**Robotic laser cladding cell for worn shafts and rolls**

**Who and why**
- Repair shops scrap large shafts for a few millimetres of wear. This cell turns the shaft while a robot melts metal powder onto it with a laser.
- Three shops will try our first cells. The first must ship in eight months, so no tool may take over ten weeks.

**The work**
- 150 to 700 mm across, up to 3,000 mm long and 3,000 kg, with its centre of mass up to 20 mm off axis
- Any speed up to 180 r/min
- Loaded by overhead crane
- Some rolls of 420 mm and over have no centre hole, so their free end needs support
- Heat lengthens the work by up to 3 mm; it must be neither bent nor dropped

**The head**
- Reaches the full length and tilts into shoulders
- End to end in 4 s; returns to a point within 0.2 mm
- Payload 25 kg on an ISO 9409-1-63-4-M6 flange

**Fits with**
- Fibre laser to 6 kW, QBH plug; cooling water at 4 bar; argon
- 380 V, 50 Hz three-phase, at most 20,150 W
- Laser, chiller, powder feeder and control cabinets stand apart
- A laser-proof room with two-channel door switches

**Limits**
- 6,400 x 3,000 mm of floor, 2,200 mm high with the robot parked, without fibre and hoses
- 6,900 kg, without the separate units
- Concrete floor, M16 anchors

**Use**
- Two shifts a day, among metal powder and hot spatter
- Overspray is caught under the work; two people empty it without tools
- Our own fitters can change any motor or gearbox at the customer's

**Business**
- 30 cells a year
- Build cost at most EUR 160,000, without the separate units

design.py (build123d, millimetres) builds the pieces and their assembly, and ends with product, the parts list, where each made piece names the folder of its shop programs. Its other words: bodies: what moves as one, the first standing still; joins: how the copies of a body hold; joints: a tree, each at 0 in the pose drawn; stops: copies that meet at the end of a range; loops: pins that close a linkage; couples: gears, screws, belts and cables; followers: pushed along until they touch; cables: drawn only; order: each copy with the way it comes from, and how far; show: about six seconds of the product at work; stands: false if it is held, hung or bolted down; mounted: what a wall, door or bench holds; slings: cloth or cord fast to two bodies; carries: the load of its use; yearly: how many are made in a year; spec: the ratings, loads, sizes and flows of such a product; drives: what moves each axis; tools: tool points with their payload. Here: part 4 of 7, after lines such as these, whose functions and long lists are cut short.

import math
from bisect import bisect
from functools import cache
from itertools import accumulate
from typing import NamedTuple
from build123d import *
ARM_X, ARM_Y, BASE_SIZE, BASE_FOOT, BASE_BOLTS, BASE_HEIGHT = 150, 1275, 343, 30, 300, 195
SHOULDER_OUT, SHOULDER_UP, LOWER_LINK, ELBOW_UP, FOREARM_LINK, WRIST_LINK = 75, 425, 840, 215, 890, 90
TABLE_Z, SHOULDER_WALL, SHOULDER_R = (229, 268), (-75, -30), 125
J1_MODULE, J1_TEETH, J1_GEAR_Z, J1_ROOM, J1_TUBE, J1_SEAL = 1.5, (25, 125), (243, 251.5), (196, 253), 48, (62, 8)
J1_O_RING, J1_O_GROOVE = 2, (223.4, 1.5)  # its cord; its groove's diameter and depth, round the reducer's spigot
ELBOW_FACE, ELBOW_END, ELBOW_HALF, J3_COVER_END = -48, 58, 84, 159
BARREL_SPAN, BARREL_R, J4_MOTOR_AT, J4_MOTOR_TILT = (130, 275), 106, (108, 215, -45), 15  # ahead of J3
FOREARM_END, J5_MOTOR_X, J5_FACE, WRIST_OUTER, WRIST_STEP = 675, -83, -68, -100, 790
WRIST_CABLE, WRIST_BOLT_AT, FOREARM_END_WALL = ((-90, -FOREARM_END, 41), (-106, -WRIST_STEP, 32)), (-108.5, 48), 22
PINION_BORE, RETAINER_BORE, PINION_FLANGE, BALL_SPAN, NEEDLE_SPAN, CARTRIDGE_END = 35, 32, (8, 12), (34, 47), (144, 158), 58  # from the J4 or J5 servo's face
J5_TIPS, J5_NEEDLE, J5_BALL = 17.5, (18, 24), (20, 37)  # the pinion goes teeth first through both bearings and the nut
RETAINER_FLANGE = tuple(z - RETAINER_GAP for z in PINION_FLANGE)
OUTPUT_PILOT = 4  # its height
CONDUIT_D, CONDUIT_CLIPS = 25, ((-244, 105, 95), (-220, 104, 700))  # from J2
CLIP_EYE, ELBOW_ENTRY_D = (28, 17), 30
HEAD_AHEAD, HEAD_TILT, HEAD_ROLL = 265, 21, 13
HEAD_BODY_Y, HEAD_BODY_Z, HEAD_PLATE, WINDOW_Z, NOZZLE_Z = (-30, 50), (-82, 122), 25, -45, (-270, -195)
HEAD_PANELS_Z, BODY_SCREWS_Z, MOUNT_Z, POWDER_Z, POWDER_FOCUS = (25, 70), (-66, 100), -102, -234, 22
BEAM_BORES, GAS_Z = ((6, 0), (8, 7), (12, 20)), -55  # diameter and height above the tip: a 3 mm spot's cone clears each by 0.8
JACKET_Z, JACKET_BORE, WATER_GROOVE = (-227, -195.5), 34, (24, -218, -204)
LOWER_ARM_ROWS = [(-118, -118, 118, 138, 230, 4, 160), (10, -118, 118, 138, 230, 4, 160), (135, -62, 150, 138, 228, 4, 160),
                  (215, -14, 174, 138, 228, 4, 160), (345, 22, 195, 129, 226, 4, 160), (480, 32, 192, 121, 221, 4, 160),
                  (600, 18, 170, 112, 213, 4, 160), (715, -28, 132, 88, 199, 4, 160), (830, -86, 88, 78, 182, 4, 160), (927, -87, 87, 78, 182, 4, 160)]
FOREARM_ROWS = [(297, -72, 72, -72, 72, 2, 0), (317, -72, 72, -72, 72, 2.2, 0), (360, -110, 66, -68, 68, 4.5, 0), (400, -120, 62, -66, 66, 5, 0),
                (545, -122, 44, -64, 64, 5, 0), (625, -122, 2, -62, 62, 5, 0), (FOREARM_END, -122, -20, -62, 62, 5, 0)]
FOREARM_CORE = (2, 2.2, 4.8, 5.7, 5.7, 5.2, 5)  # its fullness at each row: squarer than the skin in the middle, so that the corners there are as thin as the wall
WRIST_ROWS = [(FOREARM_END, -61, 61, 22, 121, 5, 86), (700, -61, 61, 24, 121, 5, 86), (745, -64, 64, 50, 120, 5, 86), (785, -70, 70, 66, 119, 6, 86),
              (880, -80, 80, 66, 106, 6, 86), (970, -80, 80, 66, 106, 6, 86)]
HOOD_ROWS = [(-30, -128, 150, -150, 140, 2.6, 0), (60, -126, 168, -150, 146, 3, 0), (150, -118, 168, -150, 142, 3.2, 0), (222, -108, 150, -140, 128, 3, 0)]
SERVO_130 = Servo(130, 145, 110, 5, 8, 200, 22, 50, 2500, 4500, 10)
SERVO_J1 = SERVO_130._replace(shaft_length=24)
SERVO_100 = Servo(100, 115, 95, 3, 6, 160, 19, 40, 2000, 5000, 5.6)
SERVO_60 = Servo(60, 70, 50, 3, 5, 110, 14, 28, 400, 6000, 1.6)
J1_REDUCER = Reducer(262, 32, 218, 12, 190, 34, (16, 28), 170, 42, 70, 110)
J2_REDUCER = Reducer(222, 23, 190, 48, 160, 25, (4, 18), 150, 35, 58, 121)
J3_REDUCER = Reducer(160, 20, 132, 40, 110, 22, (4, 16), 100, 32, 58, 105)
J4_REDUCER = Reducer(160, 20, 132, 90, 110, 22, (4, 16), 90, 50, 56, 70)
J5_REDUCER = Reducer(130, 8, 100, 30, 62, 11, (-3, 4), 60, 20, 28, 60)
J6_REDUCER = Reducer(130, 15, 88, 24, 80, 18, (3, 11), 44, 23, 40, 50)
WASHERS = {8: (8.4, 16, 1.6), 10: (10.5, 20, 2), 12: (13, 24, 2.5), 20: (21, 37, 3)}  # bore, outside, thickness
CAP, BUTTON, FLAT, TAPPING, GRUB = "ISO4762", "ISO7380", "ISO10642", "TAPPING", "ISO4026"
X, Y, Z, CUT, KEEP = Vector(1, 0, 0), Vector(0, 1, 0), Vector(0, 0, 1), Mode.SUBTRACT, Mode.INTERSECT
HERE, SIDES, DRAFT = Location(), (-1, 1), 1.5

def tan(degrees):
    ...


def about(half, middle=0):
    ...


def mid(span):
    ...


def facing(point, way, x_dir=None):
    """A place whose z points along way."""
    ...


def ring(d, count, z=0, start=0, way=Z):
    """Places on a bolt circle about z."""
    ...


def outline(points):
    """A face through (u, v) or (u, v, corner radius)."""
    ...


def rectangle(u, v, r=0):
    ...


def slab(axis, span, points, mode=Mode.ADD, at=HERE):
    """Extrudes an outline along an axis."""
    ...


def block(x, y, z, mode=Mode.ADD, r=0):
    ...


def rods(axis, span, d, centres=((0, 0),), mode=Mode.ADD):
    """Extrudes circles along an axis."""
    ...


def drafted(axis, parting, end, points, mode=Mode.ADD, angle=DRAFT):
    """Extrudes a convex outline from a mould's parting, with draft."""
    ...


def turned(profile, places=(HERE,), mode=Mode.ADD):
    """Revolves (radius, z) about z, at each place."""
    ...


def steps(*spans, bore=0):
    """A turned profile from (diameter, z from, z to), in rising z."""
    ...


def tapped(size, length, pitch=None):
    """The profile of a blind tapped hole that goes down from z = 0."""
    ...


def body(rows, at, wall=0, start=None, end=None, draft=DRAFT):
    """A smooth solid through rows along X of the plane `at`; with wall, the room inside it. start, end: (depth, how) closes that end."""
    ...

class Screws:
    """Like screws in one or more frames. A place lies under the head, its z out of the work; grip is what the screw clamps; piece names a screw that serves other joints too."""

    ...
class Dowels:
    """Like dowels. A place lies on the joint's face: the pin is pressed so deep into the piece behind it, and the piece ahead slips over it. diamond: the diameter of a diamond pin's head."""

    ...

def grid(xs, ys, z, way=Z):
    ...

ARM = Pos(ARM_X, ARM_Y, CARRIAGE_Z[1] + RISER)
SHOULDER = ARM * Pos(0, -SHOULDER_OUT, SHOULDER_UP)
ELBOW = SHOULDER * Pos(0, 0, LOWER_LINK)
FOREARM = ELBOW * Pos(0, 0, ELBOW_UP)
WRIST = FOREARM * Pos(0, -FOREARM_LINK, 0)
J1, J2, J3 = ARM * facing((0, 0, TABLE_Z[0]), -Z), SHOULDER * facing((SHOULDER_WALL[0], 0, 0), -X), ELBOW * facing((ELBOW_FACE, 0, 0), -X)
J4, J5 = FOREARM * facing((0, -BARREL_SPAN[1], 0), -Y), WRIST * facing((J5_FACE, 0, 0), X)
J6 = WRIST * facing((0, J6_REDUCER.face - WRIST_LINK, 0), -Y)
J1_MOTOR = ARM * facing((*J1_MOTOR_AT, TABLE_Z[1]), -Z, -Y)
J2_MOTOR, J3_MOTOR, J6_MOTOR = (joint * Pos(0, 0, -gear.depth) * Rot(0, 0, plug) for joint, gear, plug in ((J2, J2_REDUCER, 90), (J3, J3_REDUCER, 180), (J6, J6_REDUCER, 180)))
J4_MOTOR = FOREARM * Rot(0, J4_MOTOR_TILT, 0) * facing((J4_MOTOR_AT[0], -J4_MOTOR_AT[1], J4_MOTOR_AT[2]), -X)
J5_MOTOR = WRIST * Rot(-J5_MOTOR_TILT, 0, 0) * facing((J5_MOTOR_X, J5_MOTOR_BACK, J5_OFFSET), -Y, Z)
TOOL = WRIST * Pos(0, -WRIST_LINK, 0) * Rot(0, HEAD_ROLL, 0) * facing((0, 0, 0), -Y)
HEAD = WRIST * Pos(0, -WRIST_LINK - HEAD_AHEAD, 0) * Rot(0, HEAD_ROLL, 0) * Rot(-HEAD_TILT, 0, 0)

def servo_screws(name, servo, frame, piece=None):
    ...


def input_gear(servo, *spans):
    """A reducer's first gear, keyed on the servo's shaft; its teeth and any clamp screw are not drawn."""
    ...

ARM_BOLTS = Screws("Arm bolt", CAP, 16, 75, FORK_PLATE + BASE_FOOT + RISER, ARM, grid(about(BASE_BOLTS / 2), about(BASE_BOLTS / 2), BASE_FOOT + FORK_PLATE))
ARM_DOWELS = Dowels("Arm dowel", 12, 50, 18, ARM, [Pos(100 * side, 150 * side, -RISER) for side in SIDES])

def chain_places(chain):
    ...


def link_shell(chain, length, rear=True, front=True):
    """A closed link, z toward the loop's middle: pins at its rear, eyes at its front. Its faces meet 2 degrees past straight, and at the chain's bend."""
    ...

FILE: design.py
def make_link(chain):
    with BuildPart() as link:
        link_shell(chain, chain.pitch)
    return link.part


def chain_bosses(screws, frame):
    turned(steps((14, -screws.length, -screws.grip - 3)), screws.seen_from(frame))
    screws.tap(frame, screws.length - screws.grip)


def make_chain_run(chain, screws):
    """The links that never leave the trough, on their mounting plate, drawn as one."""
    r, w = chain.depth / 2, (chain.y[1] - chain.y[0]) / 2
    with BuildPart() as run:
        link_shell(chain, chain.still * chain.pitch, rear=False)
        for k in range(1, chain.still):
            block(about(r * tan(chain.bend / 2), k * chain.pitch), about(w), (r - 3, r), CUT)
        block((5, 65), about(w), (-r - 2, -r))
        chain_bosses(screws, chain_places(chain)[0])
    return run.part


def make_chain_end(chain, screws):
    with BuildPart() as end:
        link_shell(chain, 1.4 * chain.depth, front=False)
        chain_bosses(screws, chain_places(chain)[-1])
    return end.part


# ---------------------------------------------------------------- arm: reducers

def case_screws(name, size, length, count, circle, gear, frame, sunk, start=None):
    return Screws(name, CAP, size, length, gear.height - sunk, frame, ring(circle, count, gear.height - sunk, 180 / count if start is None else start))


def output_screws(name, size, length, grip, count, circle, gear, frame):
    return Screws(name, CAP, size, length, grip, frame, ring(circle, count, gear.face + grip, 180 / count))


def through_screws(name, size, length, grip, count, circle, gear, frame):
    return Screws(name, CAP, size, length, grip, frame, ring(circle, count, gear.face - grip, 180 / count, -Z))


def output_dowel(name, d, length, radius, gear, frame):
    return Dowels(name, d, length, length / 2, frame, [Pos(radius, 0, gear.face)])


def link_dowel(name, head, d, length, radius, gear, frame):
    """A diamond pin, pressed into the bare link with its lands square to the radius: it only clocks the output, which the pilot centres."""
    return Dowels(name, d, length, length / 2, frame, [facing((radius, 0, gear.face), -Z)], diamond=head)


def flange_screws(name, motor, circle, back=PINION_FLANGE[0]):
    return Screws(name, CAP, 3, 12, PINION_FLANGE[1] - back, motor, ring(circle, 4, back, 0, -Z))


HUB_PLATE, HUB_CIRCLES = 22, (116, 74)  # on hard washers, friction alone holds 6,100 N m at J2 and 2,200 at J3
J1_CASE_SCREWS = case_screws("J1 case screw", 10, 35, 12, 241, J1_REDUCER, J1, 11, 0)
J2_CASE_SCREWS = case_screws("J2 case screw", 8, 30, 12, 206, J2_REDUCER, J2, 9)
J3_CASE_SCREWS = case_screws("J3 case screw", 6, 25, 12, 146, J3_REDUCER, J3, 7)

J4_CASE_SCREWS = case_screws("J4 case screw", 6, 25, 8, 146, J4_REDUCER, J4, 7)
J5_CASE_SCREWS = case_screws("J5 case screw", 4, 12, 8, 116, J5_REDUCER, J5, 4.5, -7.5)
J6_CASE_SCREWS = case_screws("J6 case screw", 5, 20, 6, 101, J6_REDUCER, J6, 5.5)
J1_OUTPUT_SCREWS = output_screws("J1 output screw", 12, 40, 23, 8, 130, J1_REDUCER, J1)
J2_OUTPUT_SCREWS = output_screws("J2 output screw", 12, 45, HUB_PLATE + WASHERS[12][2], 12, HUB_CIRCLES[0], J2_REDUCER, J2)
J3_OUTPUT_SCREWS = output_screws("J3 output screw", 10, 40, HUB_PLATE + WASHERS[10][2], 10, HUB_CIRCLES[1], J3_REDUCER, J3)
J4_OUTPUT_SCREWS = through_screws("J4 output screw", 6, 40, 24, 8, 70, J4_REDUCER, J4)
J5_OUTPUT_SCREWS = through_screws("J5 output screw", 5, 25, 16, 8, 44, J5_REDUCER, J5)
J6_OUTPUT_SCREWS = Screws("J6 output screw", CAP, 6, 20, 10, TOOL, ring(63, 4, 10, 45))  # ISO 9409-1-63-4-M6
TOOL_PILOT, DOWEL = 40, Pos(63 / 2, 0, 0)
J1_DOWEL, J2_DOWEL = link_dowel("J1 dowel", 10, 7, 24, 82, J1_REDUCER, J1), link_dowel("J2 dowel", 8, 5, 20, 72, J2_REDUCER, J2)
J3_DOWEL, J4_DOWEL = link_dowel("J3 dowel", 6, 4, 16, 48, J3_REDUCER, J3), link_dowel("J4 dowel", 6, 4, 16, 46, J4_REDUCER, J4)
J5_DOWEL = output_dowel("J5 dowel", 4, 12, 26.5, J5_REDUCER, J5)
J1_MOTOR_SCREWS, J2_MOTOR_SCREWS = servo_screws("J1 motor screw", SERVO_J1, J1_MOTOR), servo_screws("J2 motor screw", SERVO_130, J2_MOTOR)
J3_MOTOR_SCREWS, J4_MOTOR_SCREWS = servo_screws("J3 motor screw", SERVO_100, J3_MOTOR), servo_screws("J4 motor screw", SERVO_60, J4_MOTOR, "Wrist motor screw")
J5_MOTOR_SCREWS, J6_MOTOR_SCREWS = servo_screws("J5 motor screw", SERVO_60, J5_MOTOR, "Wrist motor screw"), servo_screws("J6 motor screw", SERVO_60, J6_MOTOR, "Wrist motor screw")
CARTRIDGE_SCREWS, RETAINER_SCREWS = flange_screws("J4 cartridge screw", J4_MOTOR, 42), flange_screws("J5 retainer screw", J5_MOTOR, 43.5, RETAINER_FLANGE[0])
# Gears are drawn to their pitch circles, the J5 pinion to its tips. The J4 and J5 pinions run in bearings of their own, and their servos only turn them, by a key.
J1_MESH, PINION_HUB, PINION_NUT = [TABLE_Z[1] - z for z in J1_GEAR_Z[::-1]], (22, SERVO_60.pilot_length + 1, BALL_SPAN[0]), (BALL_SPAN[1], BALL_SPAN[1] + 6)
J1_INPUT = [(34, SERVO_J1.pilot_length + 1, J1_MESH[0]), (J1_MODULE * J1_TEETH[0] - 0.2, *J1_MESH)]
CENTRE_GEAR = [(J1_MODULE * J1_TEETH[1] - 0.2, *(TABLE_Z[0] - z for z in J1_GEAR_Z[::-1])), (70, TABLE_Z[0] - J1_GEAR_Z[0], -4), (80, -4, 0)]
J4_INPUT = [PINION_HUB, (17, BALL_SPAN[0], 40), (26, 40, 52), (17, 52, CARTRIDGE_END + 0.2), (22, CARTRIDGE_END + 0.2, 78)]
J5_INPUT = [(25, *PINION_HUB[1:]), (J5_BALL[0] + 0.01, *BALL_SPAN), (J5_BALL[0], BALL_SPAN[1], PINION_NUT[1] + 1), (J5_NEEDLE[0], PINION_NUT[1] + 1, NEEDLE_SPAN[1] + 2), (J5_TIPS, NEEDLE_SPAN[1] + 2, 181.8)]
J5_BORES = [(SERVO_60.pilot, 0, PINION_FLANGE[1]), (J5_BALL[1], PINION_FLANGE[1], BALL_SPAN[1]), (33.5, BALL_SPAN[1], PINION_NUT[1] + 3), (J5_NEEDLE[1] + 0.5, PINION_NUT[1] + 3, NEEDLE_SPAN[0]),
            (J5_NEEDLE[1] - 0.03, NEEDLE_SPAN[0], NEEDLE_SPAN[1] + 0.5), (J5_TIPS + 2, NEEDLE_SPAN[1] + 0.5, 175)]  # the needle bearing's cup takes an R6 seat in light alloy


def reducer_output(gear, play=0, back=8):
    low, high = gear.collar
    return steps((gear.hub + 2 * play, back - gear.depth - play, low - play), (gear.output + 8 + 2 * play, low - play, high + play), (gear.output + 2 * play, high + play, gear.face))


def reducer_case(gear, screws, opening):
    fit = gear.spigot / 2 - (0.08 if gear.spigot > 180 else 0.02)
    turned([(0, -gear.depth), (fit - 1, -gear.depth), (fit, 1 - gear.depth), (fit, 0), (gear.flange / 2, 0), (gear.flange / 2, gear.height), (0, gear.height)])
    turned(reducer_output(gear, 0.05, gear.depth / 2 if opening < 0 else 8), mode=CUT)
    rods(Z, (-gear.depth, 0), abs(opening), mode=CUT)
    screws.clear(sunk=gear.height)


def seated_reducer(gear, screws, servo, motor_screws, frame):
    """A reducer whose back is the seat of its servo."""
    reducer_case(gear, screws, -gear.bore)
    rods(Z, (-gear.depth, servo.pilot_length + 1 - gear.depth), servo.pilot, mode=CUT)
    motor_screws.tap(frame)


def side_entry(frame, motor, spans):
    """The way for an input gear that enters off the reducer's axis."""
    turned(steps((spans[-1][0] + 1, 0, spans[-1][2] + 0.5)), [frame.inverse() * motor], CUT)


def make_j1_reducer():
    with BuildPart() as case:
        reducer_case(J1_REDUCER, J1_CASE_SCREWS, CENTRE_GEAR[1][0] + 0.1)
    return case.part


def make_j1_centre_gear():  # it turns on the reducer's own bearing, round the cable tube
    with BuildPart() as gear:
        turned(steps(*CENTRE_GEAR, bore=J1_TUBE + 0.2))
    return gear.part


def make_j1_seal():
    d, height = J1_SEAL
    with BuildPart() as seal:
        turned([(J1_TUBE / 2 - 0.05, 2), (J1_TUBE / 2 + 2, 0), (d / 2 + 0.1, 0), (d / 2 + 0.1, height), (J1_TUBE / 2 + 2, height), (J1_TUBE / 2 - 0.05, 4)])
    return seal.part


def make_j1_o_ring():  # the reducer's flange squeezes it by a quarter
    with BuildPart() as seal:
        Torus((J1_REDUCER.spigot + J1_O_RING) / 2, J1_O_RING / 2)
    return seal.part


def make_j2_reducer():
    with BuildPart() as case:
        seated_reducer(J2_REDUCER, J2_CASE_SCREWS, SERVO_130, J2_MOTOR_SCREWS, J2)
    return case.part


def make_j3_reducer():
    with BuildPart() as case:
        seated_reducer(J3_REDUCER, J3_CASE_SCREWS, SERVO_100, J3_MOTOR_SCREWS, J3)
    return case.part


def make_j4_reducer():
    with BuildPart() as case:
        reducer_case(J4_REDUCER, J4_CASE_SCREWS, 84)
        side_entry(J4, J4_MOTOR, J4_INPUT)
        side_entry(J4, J4_MOTOR, [(PINION_BORE, 0, CARTRIDGE_END)])
    return case.part


def pinion_flange(seat, end, bore, screws, span=PINION_FLANGE):
    """A flanged sleeve in the bore behind a servo's pilot."""
    turned(steps((SERVO_60.pilot - 0.2, *span), (seat - 0.04, span[1], end), bore=bore))
    screws.clear()


def make_j4_cartridge():  # holds the pinion's preloaded bearing pair and its seal
    with BuildPart() as cartridge:
        pinion_flange(PINION_BORE, CARTRIDGE_END, 17.1, CARTRIDGE_SCREWS)
        for d, start, end in J4_INPUT[:3:2]:
            rods(Z, (start - 0.05, end + 0.05), d + 0.2, mode=CUT)
    return cartridge.part


def make_j5_retainer():  # clamps the outer ring of the pinion's thrust-carrying bearing: its screws are drawn crosswise to 0.8 N m
    with BuildPart() as retainer:
        pinion_flange(J5_BALL[1], BALL_SPAN[0], RETAINER_BORE, RETAINER_SCREWS, RETAINER_FLANGE)
    return retainer.part


def raceway(play):
    r, middle = mid(J5_BALL) / 2 - 1 + play, mid(BALL_SPAN)
    return [(r, BALL_SPAN[0]), (r, middle - 4 - play), (r + 2, middle), (r, middle + 4 + play), (r, BALL_SPAN[1])]


def make_bearing_inner():
    with BuildPart() as inner:
        turned([(J5_BALL[0] / 2, BALL_SPAN[0]), *raceway(0), (J5_BALL[0] / 2, BALL_SPAN[1])])
    return inner.part


def make_bearing_outer():
    with BuildPart() as outer:
        turned([(J5_BALL[1] / 2, BALL_SPAN[0]), *raceway(0.03), (J5_BALL[1] / 2, BALL_SPAN[1])])
    return outer.part


def make_pinion_nut():  # KM4
    (low, high), r = PINION_NUT, J5_BALL[0] / 2
    with BuildPart() as nut:
        turned([(r, low), (13, low), (16, low + 1.7), (16, high), (r, high)])
        for quarter in range(4):
            slab(Z, PINION_NUT, rectangle((14, 17), about(2)), CUT, Rot(0, 0, 90 * quarter))
    return nut.part


def make_pinion_needle():  # carries the tooth force right behind the teeth, and keeps the grease in
    with BuildPart() as bearing:
        turned(steps((J5_NEEDLE[1], *NEEDLE_SPAN), bore=J5_NEEDLE[0] + 0.04))
    return bearing.part


def make_j5_reducer():
    with BuildPart() as case:
        reducer_case(J5_REDUCER, J5_CASE_SCREWS, 56)
        side_entry(J5, J5_MOTOR, J5_INPUT)
    return case.part


def make_j6_reducer():
    with BuildPart() as case:
        seated_reducer(J6_REDUCER, J6_CASE_SCREWS, SERVO_60, J6_MOTOR_SCREWS, J6)
    return case.part


def output_flange(gear, dowel, back=8):
    """An output, with the pilot that centres the next link and the hole of the dowel that clocks it."""
    r, top = gear.pilot / 2 - 0.015, gear.face + OUTPUT_PILOT
    turned(reducer_output(gear, back=back))
    if dowel:
        turned([(0, gear.face), (r, gear.face), (r, top - 0.7), (r - 0.7, top), (0, top)])
        (dowel.slip if dowel.diamond else dowel.seat)(dowel.frame)


def pilot_seat(gear, dowel, frame):
    """The link's side of that joint."""
    turned(steps((gear.pilot, gear.face - 1, gear.face + OUTPUT_PILOT + 1)), [frame.inverse() * dowel.frame], CUT)
    (dowel.seat if dowel.diamond else dowel.slip)(frame)


def seated_output(gear, screws, frame, dowel=None):
    output_flange(gear, dowel, gear.depth / 2)
    rods(Z, (-gear.depth, gear.face - 8), gear.bore, mode=CUT)
    screws.tap(frame)


def hollow_output(gear, dowel):
    output_flange(gear, dowel)
    rods(Z, (-gear.depth, gear.face + OUTPUT_PILOT), gear.bore, mode=CUT)


def make_j1_output():
    with BuildPart() as output:
        hollow_output(J1_REDUCER, J1_DOWEL)
        rods(Z, (-J1_REDUCER.depth, 0.05), CENTRE_GEAR[2][0] + 0.1, mode=CUT)
        turned(steps((J1_TUBE, TABLE_Z[0] - TABLE_Z[1] - 2, 1), bore=J1_REDUCER.bore))  # keeps the cables out of the gears
        J1_OUTPUT_SCREWS.tap()
    return output.part


def make_j2_output():
    with BuildPart() as output:
        seated_output(J2_REDUCER, J2_OUTPUT_SCREWS, J2, J2_DOWEL)
    return output.part


def make_j3_output():
    with BuildPart() as output:
        seated_output(J3_REDUCER, J3_OUTPUT_SCREWS, J3, J3_DOWEL)
    return output.part


def make_j4_output():
    with BuildPart() as output:
        hollow_output(J4_REDUCER, J4_DOWEL)
        J4_OUTPUT_SCREWS.clear(sunk=J4_REDUCER.depth)
    return output.part


def make_j5_output():
    with BuildPart() as output:
        hollow_output(J5_REDUCER, J5_DOWEL)
        J5_OUTPUT_SCREWS.clear(sunk=J5_REDUCER.depth)
    return output.part


def make_j6_output():
    with BuildPart() as output:
        seated_output(J6_REDUCER, J6_OUTPUT_SCREWS, J6)
        turned([(0, -6), (TOOL_PILOT / 2, -6), (TOOL_PILOT / 2, -1), (TOOL_PILOT / 2 + 1, 0), (0, 0)], [J6.inverse() * TOOL], CUT)
        turned(steps((6.05, -9, 0)), [J6.inverse() * TOOL * DOWEL], CUT)
    return output.part


def make_input(servo, spans):
    with BuildPart() as gear:
        input_gear(servo, *spans)
    return gear.part


def seated_input(gear, servo):
    return [(gear.bore - 1, servo.pilot_length + 1, servo.shaft_length + 4)]


# ---------------------------------------------------------------- arm: castings and covers

BASE_SOCKET = ARM * facing((0, 166, 92), Y)
SHOULDER_PARTING, ARM_PARTING, LOWER_ARM_WALL, FOREARM_WALL = -50, -LOWER_ARM_ROWS[0][6], 11, 7
UP_THE_ARM, OUT_THE_ARM, OUT_THE_WRIST = Plane((0, 0, 0), Z, -X), Plane((0, 0, 0), -Y, Z), Plane((0, 0, 0), -Y, -X)
HUBS = ((0, SHOULDER_WALL[0] - J2_REDUCER.face, 176, 146, -236), (LOWER_LINK, ELBOW_FACE - J3_REDUCER.face, 126, 100, -191))  # height, face, diameter, opening, rim
CLIPS = [SHOULDER * facing(point, -X) for point in CONDUIT_CLIPS]
J1_SEAT, TURRET_TAPS, J4_COVER_HALF = (7, 7), ((120, -90), (-105, -110), (-100, 100)), (48, 74)
J1_WAY, TURRET_CLIP, CLIP_HEIGHT = (42, J1_MESH[1] + 2), Pos(-30, 140, TABLE_Z[1] + 4) * Rot(0, 0, -45), 63

SOCKET_PLATE_SCREWS = Screws("Base socket screw", CAP, 5, 16, 8, BASE_SOCKET, grid(about(45), about(28), 8))
GREASE_PLUG = Screws("Grease plug", GRUB, 10, 12, 0, ARM, [Pos(75, -45, TABLE_Z[1] + 3.5), Pos(-12, 88, TABLE_Z[1] + 5.2)])  # inlet and outlet
J2_HOOD_SCREWS = Screws("J2 hood screw", CAP, 5, 16, 6, SHOULDER, [facing((SHOULDER_WALL[1] + 6, y, z), X) for y, z in ((-96, 56), (0, 111), (96, 56))])
J2_CAP_SCREWS = Screws("J2 cap screw", CAP, 4, 12, 4, J2, ring(HUBS[0][3] + 15, 3, SHOULDER_WALL[0] - HUBS[0][4] + 4, 90), "Cap screw")
J3_CAP_SCREWS = Screws("J3 cap screw", CAP, 4, 12, 4, J3, ring(HUBS[1][3] + 13, 3, ELBOW_FACE - HUBS[1][4] + 4, 90), "Cap screw")
CLIP_SCREWS = Screws("Clip screw", CAP, 6, 16, 6, CLIPS, grid([0], [0], 6))
J3_COVER_SCREWS = Screws("J3 cover screw", CAP, 5, 16, 6, ELBOW, [facing((ELBOW_END + 6, y, z), X) for y in about(57) for z in about(57)])
J4_COVER_SCREWS = Screws("J4 cover screw", CAP, 4, 12, 4, J4_MOTOR, grid([0], about(J4_COVER_HALF[1] - 12), -4, -Z), "Arm cover screw")
J4_CAP_SCREWS = Screws("J4 cap screw", CAP, 5, 16, 6, J4, ring(192, 4, BARREL_SPAN[0] - BARREL_SPAN[1] - 6, 45, -Z))
WRIST_SCREWS = Screws("Wrist screw", CAP, 6, 25, 14, FOREARM, [facing((x, -FOREARM_END - 14, side * z), -Y) for x, z in ((-38, 45), (-52, 47)) for side in SIDES])
# Two long screws hold the joint's outer edge shut: the whole face stays under 4 MPa or more at 250 N m.
WRIST_BOLTS = Screws("Wrist bolt", CAP, 8, 130, WRIST_STEP - FOREARM_END + WASHERS[8][2], FOREARM,
                     [facing((WRIST_BOLT_AT[0], -WRIST_STEP - WASHERS[8][2], z), -Y) for z in about(WRIST_BOLT_AT[1])])
WRIST_DOWELS = Dowels("Wrist dowel", 5, 16, 9, FOREARM, [facing((x, -FOREARM_END, z), -Y) for x, z in ((-33, 18), (-90, -50))])
WRIST_COVER_SCREWS = Screws("Wrist cover screw", CAP, 4, 12, 4, WRIST, [facing((WRIST_OUTER - 4, y, z), -X) for y, z in ((-64, 0), (34, 58), (34, -58))], "Arm cover screw")
J6_CAP_SCREWS = Screws("J6 cap screw", CAP, 4, 12, 4, J6, ring(101, 3, -141, 90, -Z), "Cap screw")


def square(half, r):
    return rectangle(about(half), about(half), r)


def cone(d, z0, z1):
    """A boss's profile, d across at z0 and drafted toward z1."""
    return [(0, z0), (d / 2, z0), (d / 2 - abs(z1 - z0) * tan(DRAFT), z1), (0, z1)]


def arm_base_outside(stock=0):
    with BuildPart() as outside:
        drafted(Z, -stock, BASE_FOOT, square(BASE_SIZE / 2 + stock * tan(DRAFT), 25 + stock * tan(DRAFT)))
        turned([(0, 0), (152, 0), (150, BASE_FOOT + 12), (108, 165, 40), (104 - stock * 4 / 30, BASE_HEIGHT + stock), (0, BASE_HEIGHT + stock)])
        drafted(Z, 0, 135, rectangle(about(64), (60, 171), 10))
    return outside.part


def arm_base_room():
    with BuildPart() as room:
        turned([(0, -30), (123, -30), (126, -3), (123, BASE_FOOT + 10), (88, BASE_HEIGHT - 25, 10), (33, BASE_HEIGHT - 25), (29, BASE_HEIGHT + 25), (0, BASE_HEIGHT + 25)])
    return room.part


def make_arm_base():
    with BuildPart() as base:
        add(arm_base_outside())
        add(arm_base_room(), mode=CUT)
        block(about(80), (166, 180), (BASE_FOOT + 20, 140), CUT)
        rods(Y, (100, 170), 44, [(0, 92)], CUT)
        ARM_BOLTS.clear()
        ARM_DOWELS.slip(ARM)
        pilot_seat(J1_REDUCER, J1_DOWEL, ARM)
        J1_OUTPUT_SCREWS.clear(ARM, 4)
        SOCKET_PLATE_SCREWS.tap(ARM)
    return base.part


def make_base_socket():
    with BuildPart() as socket:
        block(about(56), about(38), (0, 8), r=6)
        block(about(32), about(22), (8, 48), r=6)
        SOCKET_PLATE_SCREWS.clear()
    return socket.part


def turret_casting(stock=0):
    (left, right), part, top = SHOULDER_WALL, SHOULDER_PARTING, TABLE_Z[1] + 6
    wall = [(-SHOULDER_OUT - SHOULDER_R, TABLE_Z[0] + 12), (SHOULDER_R - SHOULDER_OUT, TABLE_Z[0] + 12),
            (SHOULDER_R - SHOULDER_OUT, SHOULDER_UP + SHOULDER_R, SHOULDER_R - 1), (-SHOULDER_OUT - SHOULDER_R, SHOULDER_UP + SHOULDER_R, SHOULDER_R - 1)]
    plan = [(part, -204), (158, -150, 120), (158, 156, 30), (part, 166), (-134, 125, 70), (-134, -165, 80)]
    fall = lambda x: abs(x - part) * tan(1.1)
    with BuildPart() as casting:
        slab(Z, (TABLE_Z[0] - 12, top), plan)
        under = [(x, TABLE_Z[0] - bool(stock) * (1.9 * stock - fall(x))) for x in (170, part, -170)]
        slab(Y, about(220), [(-170, top - fall(-170)), (part, top), (170, top - fall(170)), *(under if stock else under[::2])], KEEP)
        drafted(X, part, left + 2, wall)
        turned(cone(J2_REDUCER.flange + 6, left + 3, left - stock), [facing((0, -SHOULDER_OUT, SHOULDER_UP), X)])
        drafted(X, part, right, wall)
        bore = J2_REDUCER.spigot / 2 - stock
        if stock:
            turned([(0, left - 9), (bore, left - 9), (bore - 1.2, part), (bore, right + 9), (0, right + 9)], [facing((0, -SHOULDER_OUT, SHOULDER_UP), X)], CUT)
    return casting.part


def make_turret():
    with BuildPart() as turret:
        add(turret_casting())
        turned(steps((J1_REDUCER.spigot, -J1_REDUCER.depth - 0.5, -J1_O_GROOVE[1]), (J1_O_GROOVE[0], -J1_O_GROOVE[1], 0)), [ARM.inverse() * J1], CUT)
        turned(steps((J2_REDUCER.spigot, -J2_REDUCER.depth, 0)), [ARM.inverse() * J2], CUT)
        turned(steps((J1_ROOM[0], TABLE_Z[0], J1_ROOM[1]), (J1_SEAL[0], J1_ROOM[1], J1_ROOM[1] + J1_SEAL[1]), (J1_TUBE + 2, J1_ROOM[1] + J1_SEAL[1], TABLE_Z[1] + 10)), mode=CUT)  # grease room, seal, cable tube
        rods(Z, (TABLE_Z[0], TABLE_Z[1] + 10), 8, TURRET_TAPS, CUT)  # for eye bolts and cable brackets
        block((J1_SEAT[0], 220), (J1_SEAT[1], 220), (TABLE_Z[1], TABLE_Z[1] + 10), CUT, 26)  # seat of the J1 servo
        turned(steps((SERVO_J1.pilot, 0, SERVO_J1.pilot_length + 1), (J1_WAY[0], SERVO_J1.pilot_length + 1, J1_WAY[1])), [ARM.inverse() * J1_MOTOR], CUT)
        turned(steps((20, 0, 5)), [TURRET_CLIP], CUT)
        turned(tapped(8, 14), [TURRET_CLIP], CUT)
        GREASE_PLUG.tap(through=TABLE_Z[1] + 6 - J1_ROOM[1])
        inmost = min((place.position for place in J1_MOTOR_SCREWS.seen_from(ARM)), key=lambda spot: spot.length)
        rods(Z, (J1_ROOM[1], TABLE_Z[1]), 8, [(inmost.X, inmost.Y)], CUT)  # tapped through into the grease room, and sealed by its screw's thread locker
        for screws in (J1_CASE_SCREWS, J2_CASE_SCREWS, J1_MOTOR_SCREWS, J2_HOOD_SCREWS):
            screws.tap(ARM)
    return turret.part


def make_turret_clip():
    with BuildPart() as clip:
        turned(steps((8, -11, 0), (16, 0, 6), (10, 6, CLIP_HEIGHT - CONDUIT_D / 2 - 2)))
        turned(steps((CONDUIT_D + 10, -6, 6), bore=CONDUIT_D + 1), [facing((0, 0, CLIP_HEIGHT), X)])
    return clip.part


def screw_tubes(screws, frame, d, length):
    """Tubes that lead a cover's screws down to its rim."""
    return [place * Solid.make_cylinder(d / 2, length, Plane.XY.offset(-screws.grip)) for place in screws.seen_from(frame)]


def make_j2_hood():
    with BuildPart() as hood:
        add(body(HOOD_ROWS, Plane.XY, end=(45, "flat")))
        add(body(HOOD_ROWS, Plane.XY, 3.5, end=(45, "flat")).cut(*screw_tubes(J2_HOOD_SCREWS, SHOULDER, 20, 14)), mode=CUT)
        slab(X, (-40, 240), [(-200, -200), (-200, -92), (60, -84), (76, -70), (76, 50), (200, 50), (200, -200)], CUT)  # open below, and over the J1 servo
        slab(Y, (70, 200), [(-40, 40), (150, 40), (-40, 85)], CUT)
        rim = body(HOOD_ROWS, Plane.XY, 1.5, end=(45, "flat")) & Solid.make_box(6, 300, 110, Plane((SHOULDER_WALL[1], -150, 44)))
        add(rim.cut(Solid.make_cylinder(98, 20, Plane.YZ.offset(-40)), Solid.make_box(20, 100, 45, Plane((-40, 112, 43)))))
        J2_HOOD_SCREWS.clear(SHOULDER, 260)
    return hood.part


@cache
def lower_arm_skin(wall=0):
    return body(LOWER_ARM_ROWS, UP_THE_ARM, wall, (118, "barrel"), (87, "barrel"))


ARM_HOLES, ARM_HOLE_D, HUB_SEAT_WIDTHS = ((52, 185), (115, 285), (122, 463), (100, 634)), 46, (25, 21)
ARM_PADS, ARM_LUG, TAPPED_PAD = ((-124, 148, 370), (-112, 148, 560)), (-70, 21, 723), (-135, 110, 176)
ARM_PLUG = SHOULDER * facing((-LOWER_ARM_ROWS[2][3], *ARM_HOLES[0]), X)


def lower_arm_outside(stock=0):
    with BuildPart() as outside:
        add(lower_arm_skin())
        for z, face, d, opening, rim in HUBS:
            place = [facing((0, 0, z), X)]
            turned(cone(d - 4, ARM_PARTING, face + stock), place)
            turned(cone(opening + 32, ARM_PARTING - 1, rim - stock), place)
            turned([(0, face - 6), (25, face - 6), (26, face + 4), (0, face + 4)], place, CUT)
        for x, y, z in CONDUIT_CLIPS:
            turned(cone(38, ARM_PARTING - 1, x - stock), [facing((0, y, z), X)])
        for x, y, z in ARM_PADS:
            drafted(X, ARM_PARTING + 1, x, rectangle(about(15, y), about(30, z), 13))
        drafted(X, ARM_PARTING + 1, TAPPED_PAD[0], rectangle(*(about(19, middle) for middle in TAPPED_PAD[1:]), 6))
        turned(cone(32, ARM_PARTING + 1, ARM_LUG[0]), [facing((0, *ARM_LUG[1:]), X)])
    return outside.part


def lower_arm_room(prints=1):
    with BuildPart() as room:
        add(lower_arm_skin(LOWER_ARM_WALL))
        for z, face, d, opening, rim in HUBS:
            place = [facing((0, 0, z), X)]
            turned([(0, face), (d / 2 + 5, face), (d / 2 + 5, face - 24), (0, face - 24)], place, CUT)
            turned([(0, face - 24), (opening / 2 - 2, face - 24), (opening / 2, ARM_PARTING), (0, ARM_PARTING)], place)
            turned([(opening / 2 - 1, rim), (opening / 2 + 14, rim), (opening / 2 + 14, rim + 16), (opening / 2 - 1, rim + 16)], place, CUT)
            turned([(0, ARM_PARTING), (opening / 2, ARM_PARTING), (opening / 2, rim), (opening / 2 - prints * tan(5), rim - prints), (0, rim - prints)], place)
        for y, z in ARM_HOLES:
            turned([(0, ARM_PARTING), (ARM_HOLE_D / 2 + 1, ARM_PARTING), (ARM_HOLE_D / 2 - 1, -100 + prints), (0, -100 + prints)], [facing((0, y, z), X)])
    return room.part


def make_lower_arm():
    with BuildPart() as arm:
        add(lower_arm_outside())
        add(lower_arm_room(), mode=CUT)
        pilot_seat(J2_REDUCER, J2_DOWEL, SHOULDER)
        pilot_seat(J3_REDUCER, J3_DOWEL, SHOULDER)
        for (z, face, *_), circle, width, screws in zip(HUBS, HUB_CIRCLES, HUB_SEAT_WIDTHS, (J2_OUTPUT_SCREWS, J3_OUTPUT_SCREWS)):
            turned(steps((circle + width, face - 26, face - HUB_PLATE), bore=circle - width), [facing((0, 0, z), X)], CUT)
            turned(steps((8, face - 26, face)), [facing((0, 0, z), X) * place for place in ring(36, 3)], CUT)  # forcing-off threads
            screws.clear(SHOULDER)
        turned(steps((10, -2 * LOWER_ARM_WALL, 0)), [facing(TAPPED_PAD, X)], CUT)  # for a hose holder
        for screws in (J2_CAP_SCREWS, J3_CAP_SCREWS, CLIP_SCREWS):
            screws.tap(SHOULDER)
    return arm.part


def make_arm_plug():
    with BuildPart() as plug:
        turned(steps((ARM_HOLE_D + 1.2, -8, 0), (ARM_HOLE_D + 10, 0, 2.5)))
    return plug.part


def hub_cap(screws, z, d, height, top):
    """A low cone on a flat rim, with a dimple at its tip."""
    r = d / 2
    turned([(r - 13, z), (r, z), (r - 1, z + 7, 3), (top, z + height, 4), (top - 8, z + height), (top - 10, z + height - 6), (0, z + height - 6),
            (0, z + height - 9), (top - 2, z + height - 9), (r - 13, z + 3)])
    screws.clear(sunk=height)


def make_j2_cap():
    with BuildPart() as cap:
        hub_cap(J2_CAP_SCREWS, SHOULDER_WALL[0] - HUBS[0][4], HUBS[0][3] + 28, 18, 40)
    return cap.part


def make_j3_cap():
    with BuildPart() as cap:
        hub_cap(J3_CAP_SCREWS, ELBOW_FACE - HUBS[1][4], HUBS[1][3] + 28, 22, 32)
    return cap.part


def make_conduit_clip():
    with BuildPart() as clip:
        slab(Y, about(12), [(-12, 0), (45, 0, 6), (45, 34, 16), (11, 34, 16), (11, 6), (-12, 6)])
        rods(Y, about(12), CONDUIT_D + 1, [CLIP_EYE], CUT)
        CLIP_SCREWS.clear()
    return clip.part


ELBOW_LINK = [(0, -80, 20), (0, 72, 20), (-135, 100, 20), (-222, 112, 15), (-222, 72, 25), (-72, -80, 40)]
ELBOW_NECK = [(-134, 62, 10), (-134, 200, 10), (-268, 200, 10), (-268, 100, 25), (-215, 62, 25)]
ELBOW_ROOMS = ([(-20, -60, 10), (-20, 56, 10), (-140, 84, 10), (-205, 92, 8), (-205, 76, 8), (-66, -64, 25)], [(-148, 76, 8), (-148, 170, 8), (-225, 170, 8), (-232, 130, 8), (-255, 128, 8), (-255, 106, 10), (-212, 76, 15)])
ELBOW_BARREL, J4_SEAT = facing((0, 0, ELBOW_UP), -Y), ELBOW.inverse() * J4_MOTOR
ELBOW_ENTRY, ELBOW_PANEL, J4_CABLE = facing((8, -151, 0), (0, -1, -1)), ((-26, 36), (-44, 44)), J4_SEAT * Pos(38, 0, 0)


def elbow_outside(stock=0):
    rear, front = BARREL_SPAN
    with BuildPart() as outside:
        drafted(X, 0, 130, rectangle(about(J4_COVER_HALF[0] + 4, J4_SEAT.position.Y), about(J4_COVER_HALF[1] + 4, J4_SEAT.position.Z), 30))
        slab(Z, (-100, -stock), square(150, 0), CUT, J4_SEAT)
        for end in (ELBOW_FACE - stock, ELBOW_END + stock):
            drafted(X, 0, end, square(ELBOW_HALF, 36))
        for end in (ELBOW_FACE + 2, ELBOW_END - 2):
            drafted(X, 0, end, ELBOW_LINK, angle=4)
        for end in about(64):
            drafted(X, 0, end, ELBOW_NECK, angle=2)
        turned([(0, rear), (BARREL_R, rear), (BARREL_R, rear + 95, 60), (86, front), *([(86, front + stock)] if stock else []), (0, front + stock)], [ELBOW_BARREL])
    return outside.part


def elbow_room(stock=0, prints=1):
    rear, front = BARREL_SPAN
    r3, r4 = J3_REDUCER.spigot / 2 - stock, J4_REDUCER.spigot / 2 - stock
    with BuildPart() as room:
        turned([(0, ELBOW_FACE - prints), (r3 - prints * tan(3) * bool(stock), ELBOW_FACE - prints), (r3, -14 - 2 * stock), (69, -8), (69, ELBOW_END), (69 - prints * tan(3), ELBOW_END + prints), (0, ELBOW_END + prints)], [facing((0, 0, 0), X)])
        turned([(0, rear - prints), (BARREL_R + 1, rear - prints), (BARREL_R + 1, rear), (86, rear), (86, rear + 60), (76, front - 50), (r4, front - 36 + 1.4 * stock),
                (r4, front + stock), (87, front + stock), (87, front + stock + prints), (0, front + stock + prints)], [ELBOW_BARREL])
        for shape, ends in zip(ELBOW_ROOMS, ((-34, 42), about(50))):
            slab(X, ends, shape)
    return room.part


def make_elbow():
    with BuildPart() as elbow:
        add(elbow_outside())
        add(elbow_room(), mode=CUT)
        slab(Y, (ELBOW_HALF - 6, ELBOW_HALF), rectangle(*ELBOW_PANEL, 10), CUT)
        turned(steps((SERVO_60.pilot, -1, PINION_FLANGE[1]), (PINION_BORE, PINION_FLANGE[1], CARTRIDGE_END + 2)), [J4_SEAT], CUT)
        turned(steps((14, -1, 60)), [J4_CABLE], CUT)
        turned(steps((ELBOW_ENTRY_D, -20, 5)), [ELBOW_ENTRY], CUT)  # the conduit enters here
        for screws in (J3_CASE_SCREWS, J4_CASE_SCREWS, J4_MOTOR_SCREWS, CARTRIDGE_SCREWS, J3_COVER_SCREWS, J4_COVER_SCREWS, J4_CAP_SCREWS):
            screws.tap(ELBOW)
    return elbow.part


def make_conduit_grommet():
    with BuildPart() as grommet:
        block(about(23), about(35), (0, 3), r=8)
        rods(Z, (-8, 0), ELBOW_ENTRY_D + 0.4)
        rods(Z, (-8, 3), CONDUIT_D, mode=CUT)
    return grommet.part


def make_j3_cover():
    with BuildPart() as cover:
        drafted(X, ELBOW_END, J3_COVER_END, square(ELBOW_HALF - 8, 34), angle=4)
        fillet(cover.faces().sort_by(Axis.X)[-1].edges(), 16)
        with BuildPart(mode=CUT):
            drafted(X, ELBOW_END, J3_COVER_END - 3, square(ELBOW_HALF - 11, 31), angle=4)
            fillet(faces().sort_by(Axis.X)[-1].edges(), 13)
            add(screw_tubes(J3_COVER_SCREWS, ELBOW, 22, 100), mode=CUT)
        J3_COVER_SCREWS.clear(sunk=100)
    return cover.part


def make_j4_cover():
    (a, b), depth = J4_COVER_HALF, SERVO_60.length + 7
    facets = lambda less: [Pos(0, 0, -z) * outline(rectangle(about(u - less), about(v - less), r - less)) for z, u, v, r in ((0, a, b, 26), (70, a - 1, b - 6, 24), (depth - less, a - 3, 38, 16))]
    with BuildPart() as cover:
        loft(facets(0), ruled=True)
        with BuildPart(mode=CUT):
            loft(facets(3), ruled=True)
            add(screw_tubes(J4_COVER_SCREWS, J4_MOTOR, 22, depth), mode=CUT)
        J4_COVER_SCREWS.clear(sunk=depth)
    return cover.part


def make_j4_cap():
    z = BARREL_SPAN[0] - BARREL_SPAN[1]
    with BuildPart() as cap:
        turned([(BARREL_R - 12, z), (BARREL_R - 13, z - 12), (88, z - 12), (66, z + 4), (46, z + 4), (44, z - 2), (32, z - 2), (30, z + 12), (0, z + 12),
                (0, z + 15), (33, z + 15), (36, z + 7), (68, z + 7), (80, z)])
        rods(Z, (z - 12, z), 17, [tuple(place.position)[:2] for place in J4_CAP_SCREWS.places])  # ears
        J4_CAP_SCREWS.clear(sunk=8)
    return cap.part


FOREARM_TAPS = [(-85, y) for y in (-430, -510, -590)]
FOREARM_OPENING = [(-115, -39, 6), (-49, -39, 6), (-49, 33, 6), (-67, 47, 6), (-96, 47, 6), (-103, 38, 6), (-115, 38, 6)]


def run_on(rows, before, after):
    """The same rows, run on at their ends."""
    return [(rows[0][0] - before, *rows[0][1:]), *rows[1:-1], (rows[-1][0] + after, *rows[-1][1:])]


def end_face(axis, parting, y, way, stock):
    """Cuts a link off at y, toward way; with stock, as it is cast: drafted from the parting of a pull along axis."""
    edge = [(parting + h, y + way * (stock + bool(stock) * (2 - abs(h) * tan(1.2)))) for h in (-90, 0, 90)] + [(parting + h, y + way * 20) for h in (90, -90)]
    slab(Z if axis == X else X, about(150), edge if axis == X else [point[::-1] for point in edge], CUT)


def forearm_outside(stock=0):
    with BuildPart() as outside:
        add(body(run_on(FOREARM_ROWS, 6, 6), OUT_THE_ARM))
        end_face(Z, 0, -FOREARM_ROWS[0][0], 1, stock)
        end_face(Z, 0, -FOREARM_END, -1, stock)
    return outside.part


def forearm_room(prints=1):
    rear = FOREARM_ROWS[0][0]
    with BuildPart() as room:
        add(body([(*row[:5], fullness, row[6]) for row, fullness in zip(FOREARM_ROWS, FOREARM_CORE)], OUT_THE_ARM, FOREARM_WALL))
        block(about(200), (FOREARM_END_WALL - FOREARM_END, -rear - 20), about(100), KEEP)
        rods(Y, (-rear - 30, prints - rear), J4_REDUCER.bore)
        slab(Y, (-FOREARM_END - prints, 30 - FOREARM_END), FOREARM_OPENING)
    return room.part

def make_forearm():
    with BuildPart() as forearm:
        add(forearm_outside())
        add(forearm_room(), mode=CUT)
        rods(Z, (45, 70), 6, FOREARM_TAPS, CUT)  # for hose holders
        J4_OUTPUT_SCREWS.tap(FOREARM, 21)
        pilot_seat(J4_REDUCER, J4_DOWEL, FOREARM)
        WRIST_SCREWS.tap(through=FOREARM_END_WALL + 1)
        WRIST_BOLTS.tap()
        WRIST_DOWELS.seat(FOREARM)
    return forearm.part


WRIST_PARTING, J5_SEAT, HEAD_ROOM_X, HEAD_ROOM_Z, WRIST_BOLT_WAY = -WRIST_ROWS[0][6], SERVO_60.frame / 2 + 1.5, -59, 33, 10


def wrist_casting(stock=0):
    hub = [facing((0, -FOREARM_LINK, 0), X)]
    with BuildPart() as casting:
        add(body(run_on(WRIST_ROWS, 6, 0), OUT_THE_WRIST, end=(80, "barrel"), draft=3.5))
        end_face(X, WRIST_PARTING, -FOREARM_END, 1, stock)
        turned(cone(142, WRIST_PARTING, J5_FACE + stock + 0.5), hub)
        if stock:
            bore, face, step = J5_REDUCER.spigot / 2 - stock, WRIST_OUTER - stock, -WRIST_STEP - stock
            slab(Z, about(100), [(face, -1000), (face, step - 1), (face - 20, step), (face - 20, -1000)], CUT)
            turned([(0, -120), (bore + 1, -120), (bore - 1, WRIST_PARTING), (bore + 1, -50), (0, -50)], hub, CUT)
            for side in SIDES:
                drafted(X, 0, HEAD_ROOM_X + 2, rectangle((-800, -FOREARM_END - 16), sorted((side * (HEAD_ROOM_Z + 1), side * 100)), 8), CUT)
    return casting.part


def wrist_room():
    """Cored round the pinion's shaft: under size where the ball bearing sits, and wider behind it."""
    seat, shoulder = J5_BALL[1] / 2 - 3.5, BALL_SPAN[1] + 5
    with BuildPart() as room:
        turned([(0, -43), (seat, -40), (seat, shoulder), (22, shoulder + 5), (14, 100), (0, 102)], [FOREARM.inverse() * J5_MOTOR])
    return room.part


def make_wrist_housing():
    with BuildPart() as housing:
        add(wrist_casting())
        add(wrist_room(), mode=CUT)
        block((J5_FACE, 0), (-1000, -WRIST_STEP), about(100), CUT)
        block((-150, WRIST_OUTER), (-1000, -WRIST_STEP), about(100), CUT)
        rods(X, (-150, 0), J5_REDUCER.spigot, [(-FOREARM_LINK, 0)], CUT)
        slab(Z, (-10, 0), square(J5_SEAT, 6), CUT, FOREARM.inverse() * J5_MOTOR)
        turned(steps(*J5_BORES), [FOREARM.inverse() * J5_MOTOR], CUT)
        turned(steps((11, -2, math.dist(*WRIST_CABLE) + 2)), [facing(WRIST_CABLE[0], Vector(WRIST_CABLE[1]) - Vector(WRIST_CABLE[0]))], CUT)
        turned(steps((WRIST_BOLT_WAY, -WRIST_BOLTS.grip, 0)), WRIST_BOLTS.places, CUT)
        for side in SIDES:  # room for the screws' heads
            slab(X, (HEAD_ROOM_X, 0), rectangle((-800, -FOREARM_END - 14), sorted((side * HEAD_ROOM_Z, side * 100)), 6), CUT)
        WRIST_SCREWS.clear()
        WRIST_DOWELS.slip(FOREARM)
        for screws in (J5_CASE_SCREWS, J5_MOTOR_SCREWS, RETAINER_SCREWS, WRIST_COVER_SCREWS):
            screws.tap(FOREARM)
    return housing.part


def make_wrist_cover():
    rear = FOREARM_LINK - WRIST_STEP - 0.5
    egg = lambda less: [(rear - less, less - 66, 14), (rear - less, 66 - less, 14), (less - 77, 84 - less, 72 - less), (less - 77, less - 84, 72 - less)]
    with BuildPart() as cover:
        slab(X, (WRIST_OUTER - 24, WRIST_OUTER), egg(0))
        fillet(cover.faces().sort_by(Axis.X)[0].edges(), 12)
        with BuildPart(mode=CUT):
            slab(X, (WRIST_OUTER - 20, WRIST_OUTER), egg(5))
            chamfer(faces().sort_by(Axis.X)[0].edges(), 5)
            add(screw_tubes(WRIST_COVER_SCREWS, WRIST, 22, 30), mode=CUT)
        for z in ((WRIST_CABLE[1][2] - 7, WRIST_BOLT_AT[1] + 9), about(9, -WRIST_BOLT_AT[1])):  # for the cable and the long screws' heads
            block((WRIST_BOLT_AT[0] - 9, WRIST_OUTER), (rear - 11, rear), z, CUT)
        WRIST_COVER_SCREWS.clear(sunk=30)
    return cover.part


J6_LENGTH, J6_FLAT = 137, J5_FACE + J5_REDUCER.face
J6_BARREL = [(57, -J6_LENGTH), (57, -112), (65, -104), (65, -40), (57, -32), (57, 0)]


def make_j6_barrel():
    with BuildPart() as barrel:
        turned([(J6_REDUCER.spigot / 2, -J6_LENGTH), *J6_BARREL, (J6_REDUCER.spigot / 2, 0)])
        block((-70, J6_FLAT), about(70), (-120, -25), CUT)
        rods(X, (-70, 0), 18, [(0, J6_REDUCER.face - WRIST_LINK)], CUT)
        pilot_seat(J5_REDUCER, J5_DOWEL, J6)
        J5_OUTPUT_SCREWS.tap(J6, 22)
        J6_CASE_SCREWS.tap()
        J6_CAP_SCREWS.tap()
    return barrel.part


def make_j6_cap():
    z = -J6_LENGTH
    with BuildPart() as cap:
        turned([(44, z), (56.5, z), (56.5, z - 9, 4), (30, z - 16, 20), (0, z - 16), (0, z - 13), (29, z - 13), (44, z - 7)])
        J6_CAP_SCREWS.clear(sunk=16)
    return cap.part


# ---------------------------------------------------------------- cladding head

PLATE_BACK = HEAD_BODY_Y[1] + HEAD_PLATE
POST_LENGTH = HEAD_AHEAD - PLATE_BACK / math.cos(math.radians(HEAD_TILT))
POST_PILOT = [(TOOL_PILOT / 2 - 1.025, -4), (TOOL_PILOT / 2 - 0.025, -3), (TOOL_PILOT / 2 - 0.025, 0)]
POST = [(40, 0), (40, 10), (25, 10), (25, POST_LENGTH + 10)]
FITTINGS_Z, WATER_WAY_X, WATER_WAY_END = (60, -15), 23.5, -19  # the water way joins both fittings
FITTINGS = [HEAD * facing((35, 0, z), X) for z in FITTINGS_Z]
WATER_PIPES = [HEAD * Rot(0, 0, 90 * side) for side in SIDES]
POWDER_OUT, POWDER_UP, POWDER_BEND = 58, 130, 16
POWDER_PIPE, POWDER_WALL = 8, 1.5
POWDER_SOCKET, POWDER_SEAT = POWDER_PIPE + 0.1, 15  # the pipe is pushed home on this shoulder
POWDER_WAY, POWDER_WAY_END, POWDER_BORE = 4, 12, 2.6

POST_SCREWS = Screws("Post screw", CAP, 8, 30, 15, HEAD, [facing((0, PLATE_BACK - 15, z), -Y) for z in about(11, PLATE_BACK * tan(HEAD_TILT))])
BODY_SCREWS = Screws("Head body screw", CAP, 6, 40, HEAD_PLATE, HEAD, [facing((x, PLATE_BACK, z), Y) for x in about(25) for z in BODY_SCREWS_Z])
POST_DOWELS = Dowels("Head dowel", 6, 20, 10, HEAD, [facing((x, PLATE_BACK, PLATE_BACK * tan(HEAD_TILT)), -Y) for x in about(16)])
BODY_DOWELS = Dowels("Head dowel", 6, 20, 10, HEAD, [facing((0, HEAD_BODY_Y[1], z), Y) for z in BODY_SCREWS_Z])
GAS_PORT = HEAD * facing((35, 0, GAS_Z), X)
WATER_PLUG = Screws("Water plug", GRUB, 12, 12, 0, HEAD, grid([WATER_WAY_X], [0], HEAD_BODY_Z[1] - 0.5))  # set in thread sealant
DRAWER_SCREWS = Screws("Drawer screw", CAP, 4, 12, 6, HEAD, [facing((x, HEAD_BODY_Y[0] - 6, WINDOW_Z), -Y) for x in about(27)])


def make_head_post():
    with BuildPart() as post:
        turned([(0, POST_PILOT[0][1]), *POST_PILOT, *POST, (0, POST[-1][1])])
        turned(steps((5.98, 0, POST[1][1])), [DOWEL], CUT)
        slab(Y, (0, PLATE_BACK), square(100, 0), CUT, TOOL.inverse() * HEAD)
        J6_OUTPUT_SCREWS.clear()
        POST_SCREWS.tap(TOOL)
        POST_DOWELS.seat(TOOL)
    return post.part


def make_head_plate():
    with BuildPart() as plate:
        slab(Y, (HEAD_BODY_Y[1], PLATE_BACK), rectangle(about(42), (-80, 116), 8))
        POST_SCREWS.clear(sunk=10)
        BODY_SCREWS.clear()
        for dowels in (POST_DOWELS, BODY_DOWELS):
            dowels.slip(HEAD, HEAD_PLATE)
    return plate.part


def make_head_body():
    bottom, top = HEAD_BODY_Z
    with BuildPart() as head:
        block(about(35), HEAD_BODY_Y, HEAD_BODY_Z)
        for z in HEAD_PANELS_Z:
            slab(Y, (HEAD_BODY_Y[0], HEAD_BODY_Y[0] + 4), rectangle(about(24), about(17, z), 6), CUT)
        slab(Y, (HEAD_BODY_Y[0], 20), rectangle(about(20), about(6, WINDOW_Z), 6), CUT)  # the window's drawer
        rods(Z, HEAD_BODY_Z, 25, mode=CUT)  # beam path
        turned([(0, 0), (15, 0), (15, -20), (14.25, -20), (14.25, -24), (0, -24)], [Pos(0, 0, top), facing((0, 0, bottom), -Z)], CUT)
        turned(tapped(10, 10), [HEAD.inverse() * fitting for fitting in FITTINGS], CUT)
        turned([(0, top), (6, top), (6, top - 16), (5.15, top - 16), (5.15, WATER_WAY_END), (0, WATER_WAY_END - 3.1)], [Pos(WATER_WAY_X, 0)], CUT)
        turned(steps((4.2, -26, -8), (5, -8, 0)), [HEAD.inverse() * GAS_PORT], CUT)  # shield gas enters below the window
        BODY_SCREWS.tap()
        BODY_DOWELS.seat(HEAD)
        DRAWER_SCREWS.tap()
    return head.part


def make_optics():  # QBH socket, collimator and focusing lens in one cell
    top = HEAD_BODY_Z[1]
    with BuildPart() as optics:
        turned(steps((24.5, -25, top - 16), (30, top - 16, top), (46, top, top + 14), (32, top + 14, top + 18), (38, top + 18, top + 32), (32, top + 32, top + 40), (24, top + 40, top + 52), bore=16))
        turned(steps((4, 18, 22), (8, 22, 28)), [facing((0, 0, top + 25), X)])  # locks the focus ring
    return optics.part


def make_centring_mount():  # its two screws move the nozzle 1.5 mm each way, on to the beam
    top = HEAD_BODY_Z[0]
    with BuildPart() as mount:
        turned(steps((52, MOUNT_Z, top), (30, top, top + 16), bore=22))
        rods(Z, (MOUNT_Z, MOUNT_Z + 17), 30, mode=CUT)
        turned(steps((4, 25, 30), (10, 30, 40)), [facing((0, 0, mid((MOUNT_Z, top))), (side, -1, 0), Z) for side in SIDES])
    return mount.part


def make_window_drawer():
    with BuildPart() as drawer:
        slab(Y, (HEAD_BODY_Y[0], 19), rectangle(about(19.8), about(5.8, WINDOW_Z), 5.8))
        slab(Y, (HEAD_BODY_Y[0] - 6, HEAD_BODY_Y[0]), rectangle(about(34), about(9, WINDOW_Z), 4))
        rods(Z, about(6, WINDOW_Z), 24, mode=CUT)
        rods(Z, about(1, WINDOW_Z), 24)  # the protective glass
        DRAWER_SCREWS.clear()
    return drawer.part


def make_gas_fitting():
    with BuildPart() as fitting:
        turned(steps((5, -5, 0), (10, 0, 16), bore=2.5))
    return fitting.part


def make_water_fitting():
    with BuildPart() as fitting:
        turned(steps((10, -7, 0), (16, 0, 8), (12, 8, 22), bore=5))
    return fitting.part


TUBE_OUTSIDE = [(18, NOZZLE_Z[1]), (18, MOUNT_Z), (13.8, MOUNT_Z), (13.8, MOUNT_Z + 3), (15, MOUNT_Z + 3), (15, MOUNT_Z + 16)]
NOZZLE_R, JACKET_SEAT, WATER_Z = 20, JACKET_BORE / 2 - 0.03, mid(WATER_GROOVE[1:])
NOZZLE_CONE = [(8, NOZZLE_Z[0]), (NOZZLE_R, NOZZLE_Z[0] + 30)]
NOZZLE_THREAD = [(10.8, NOZZLE_Z[1]), (10.8, NOZZLE_Z[1] + 3), (12, NOZZLE_Z[1] + 3), (12, NOZZLE_Z[1] + 14)]
WATER_PIPE, WATER_WALL, WATER_START, WATER_OUT, WATER_UP, WATER_BEND = 6, 1, 16, 38, 45, 12
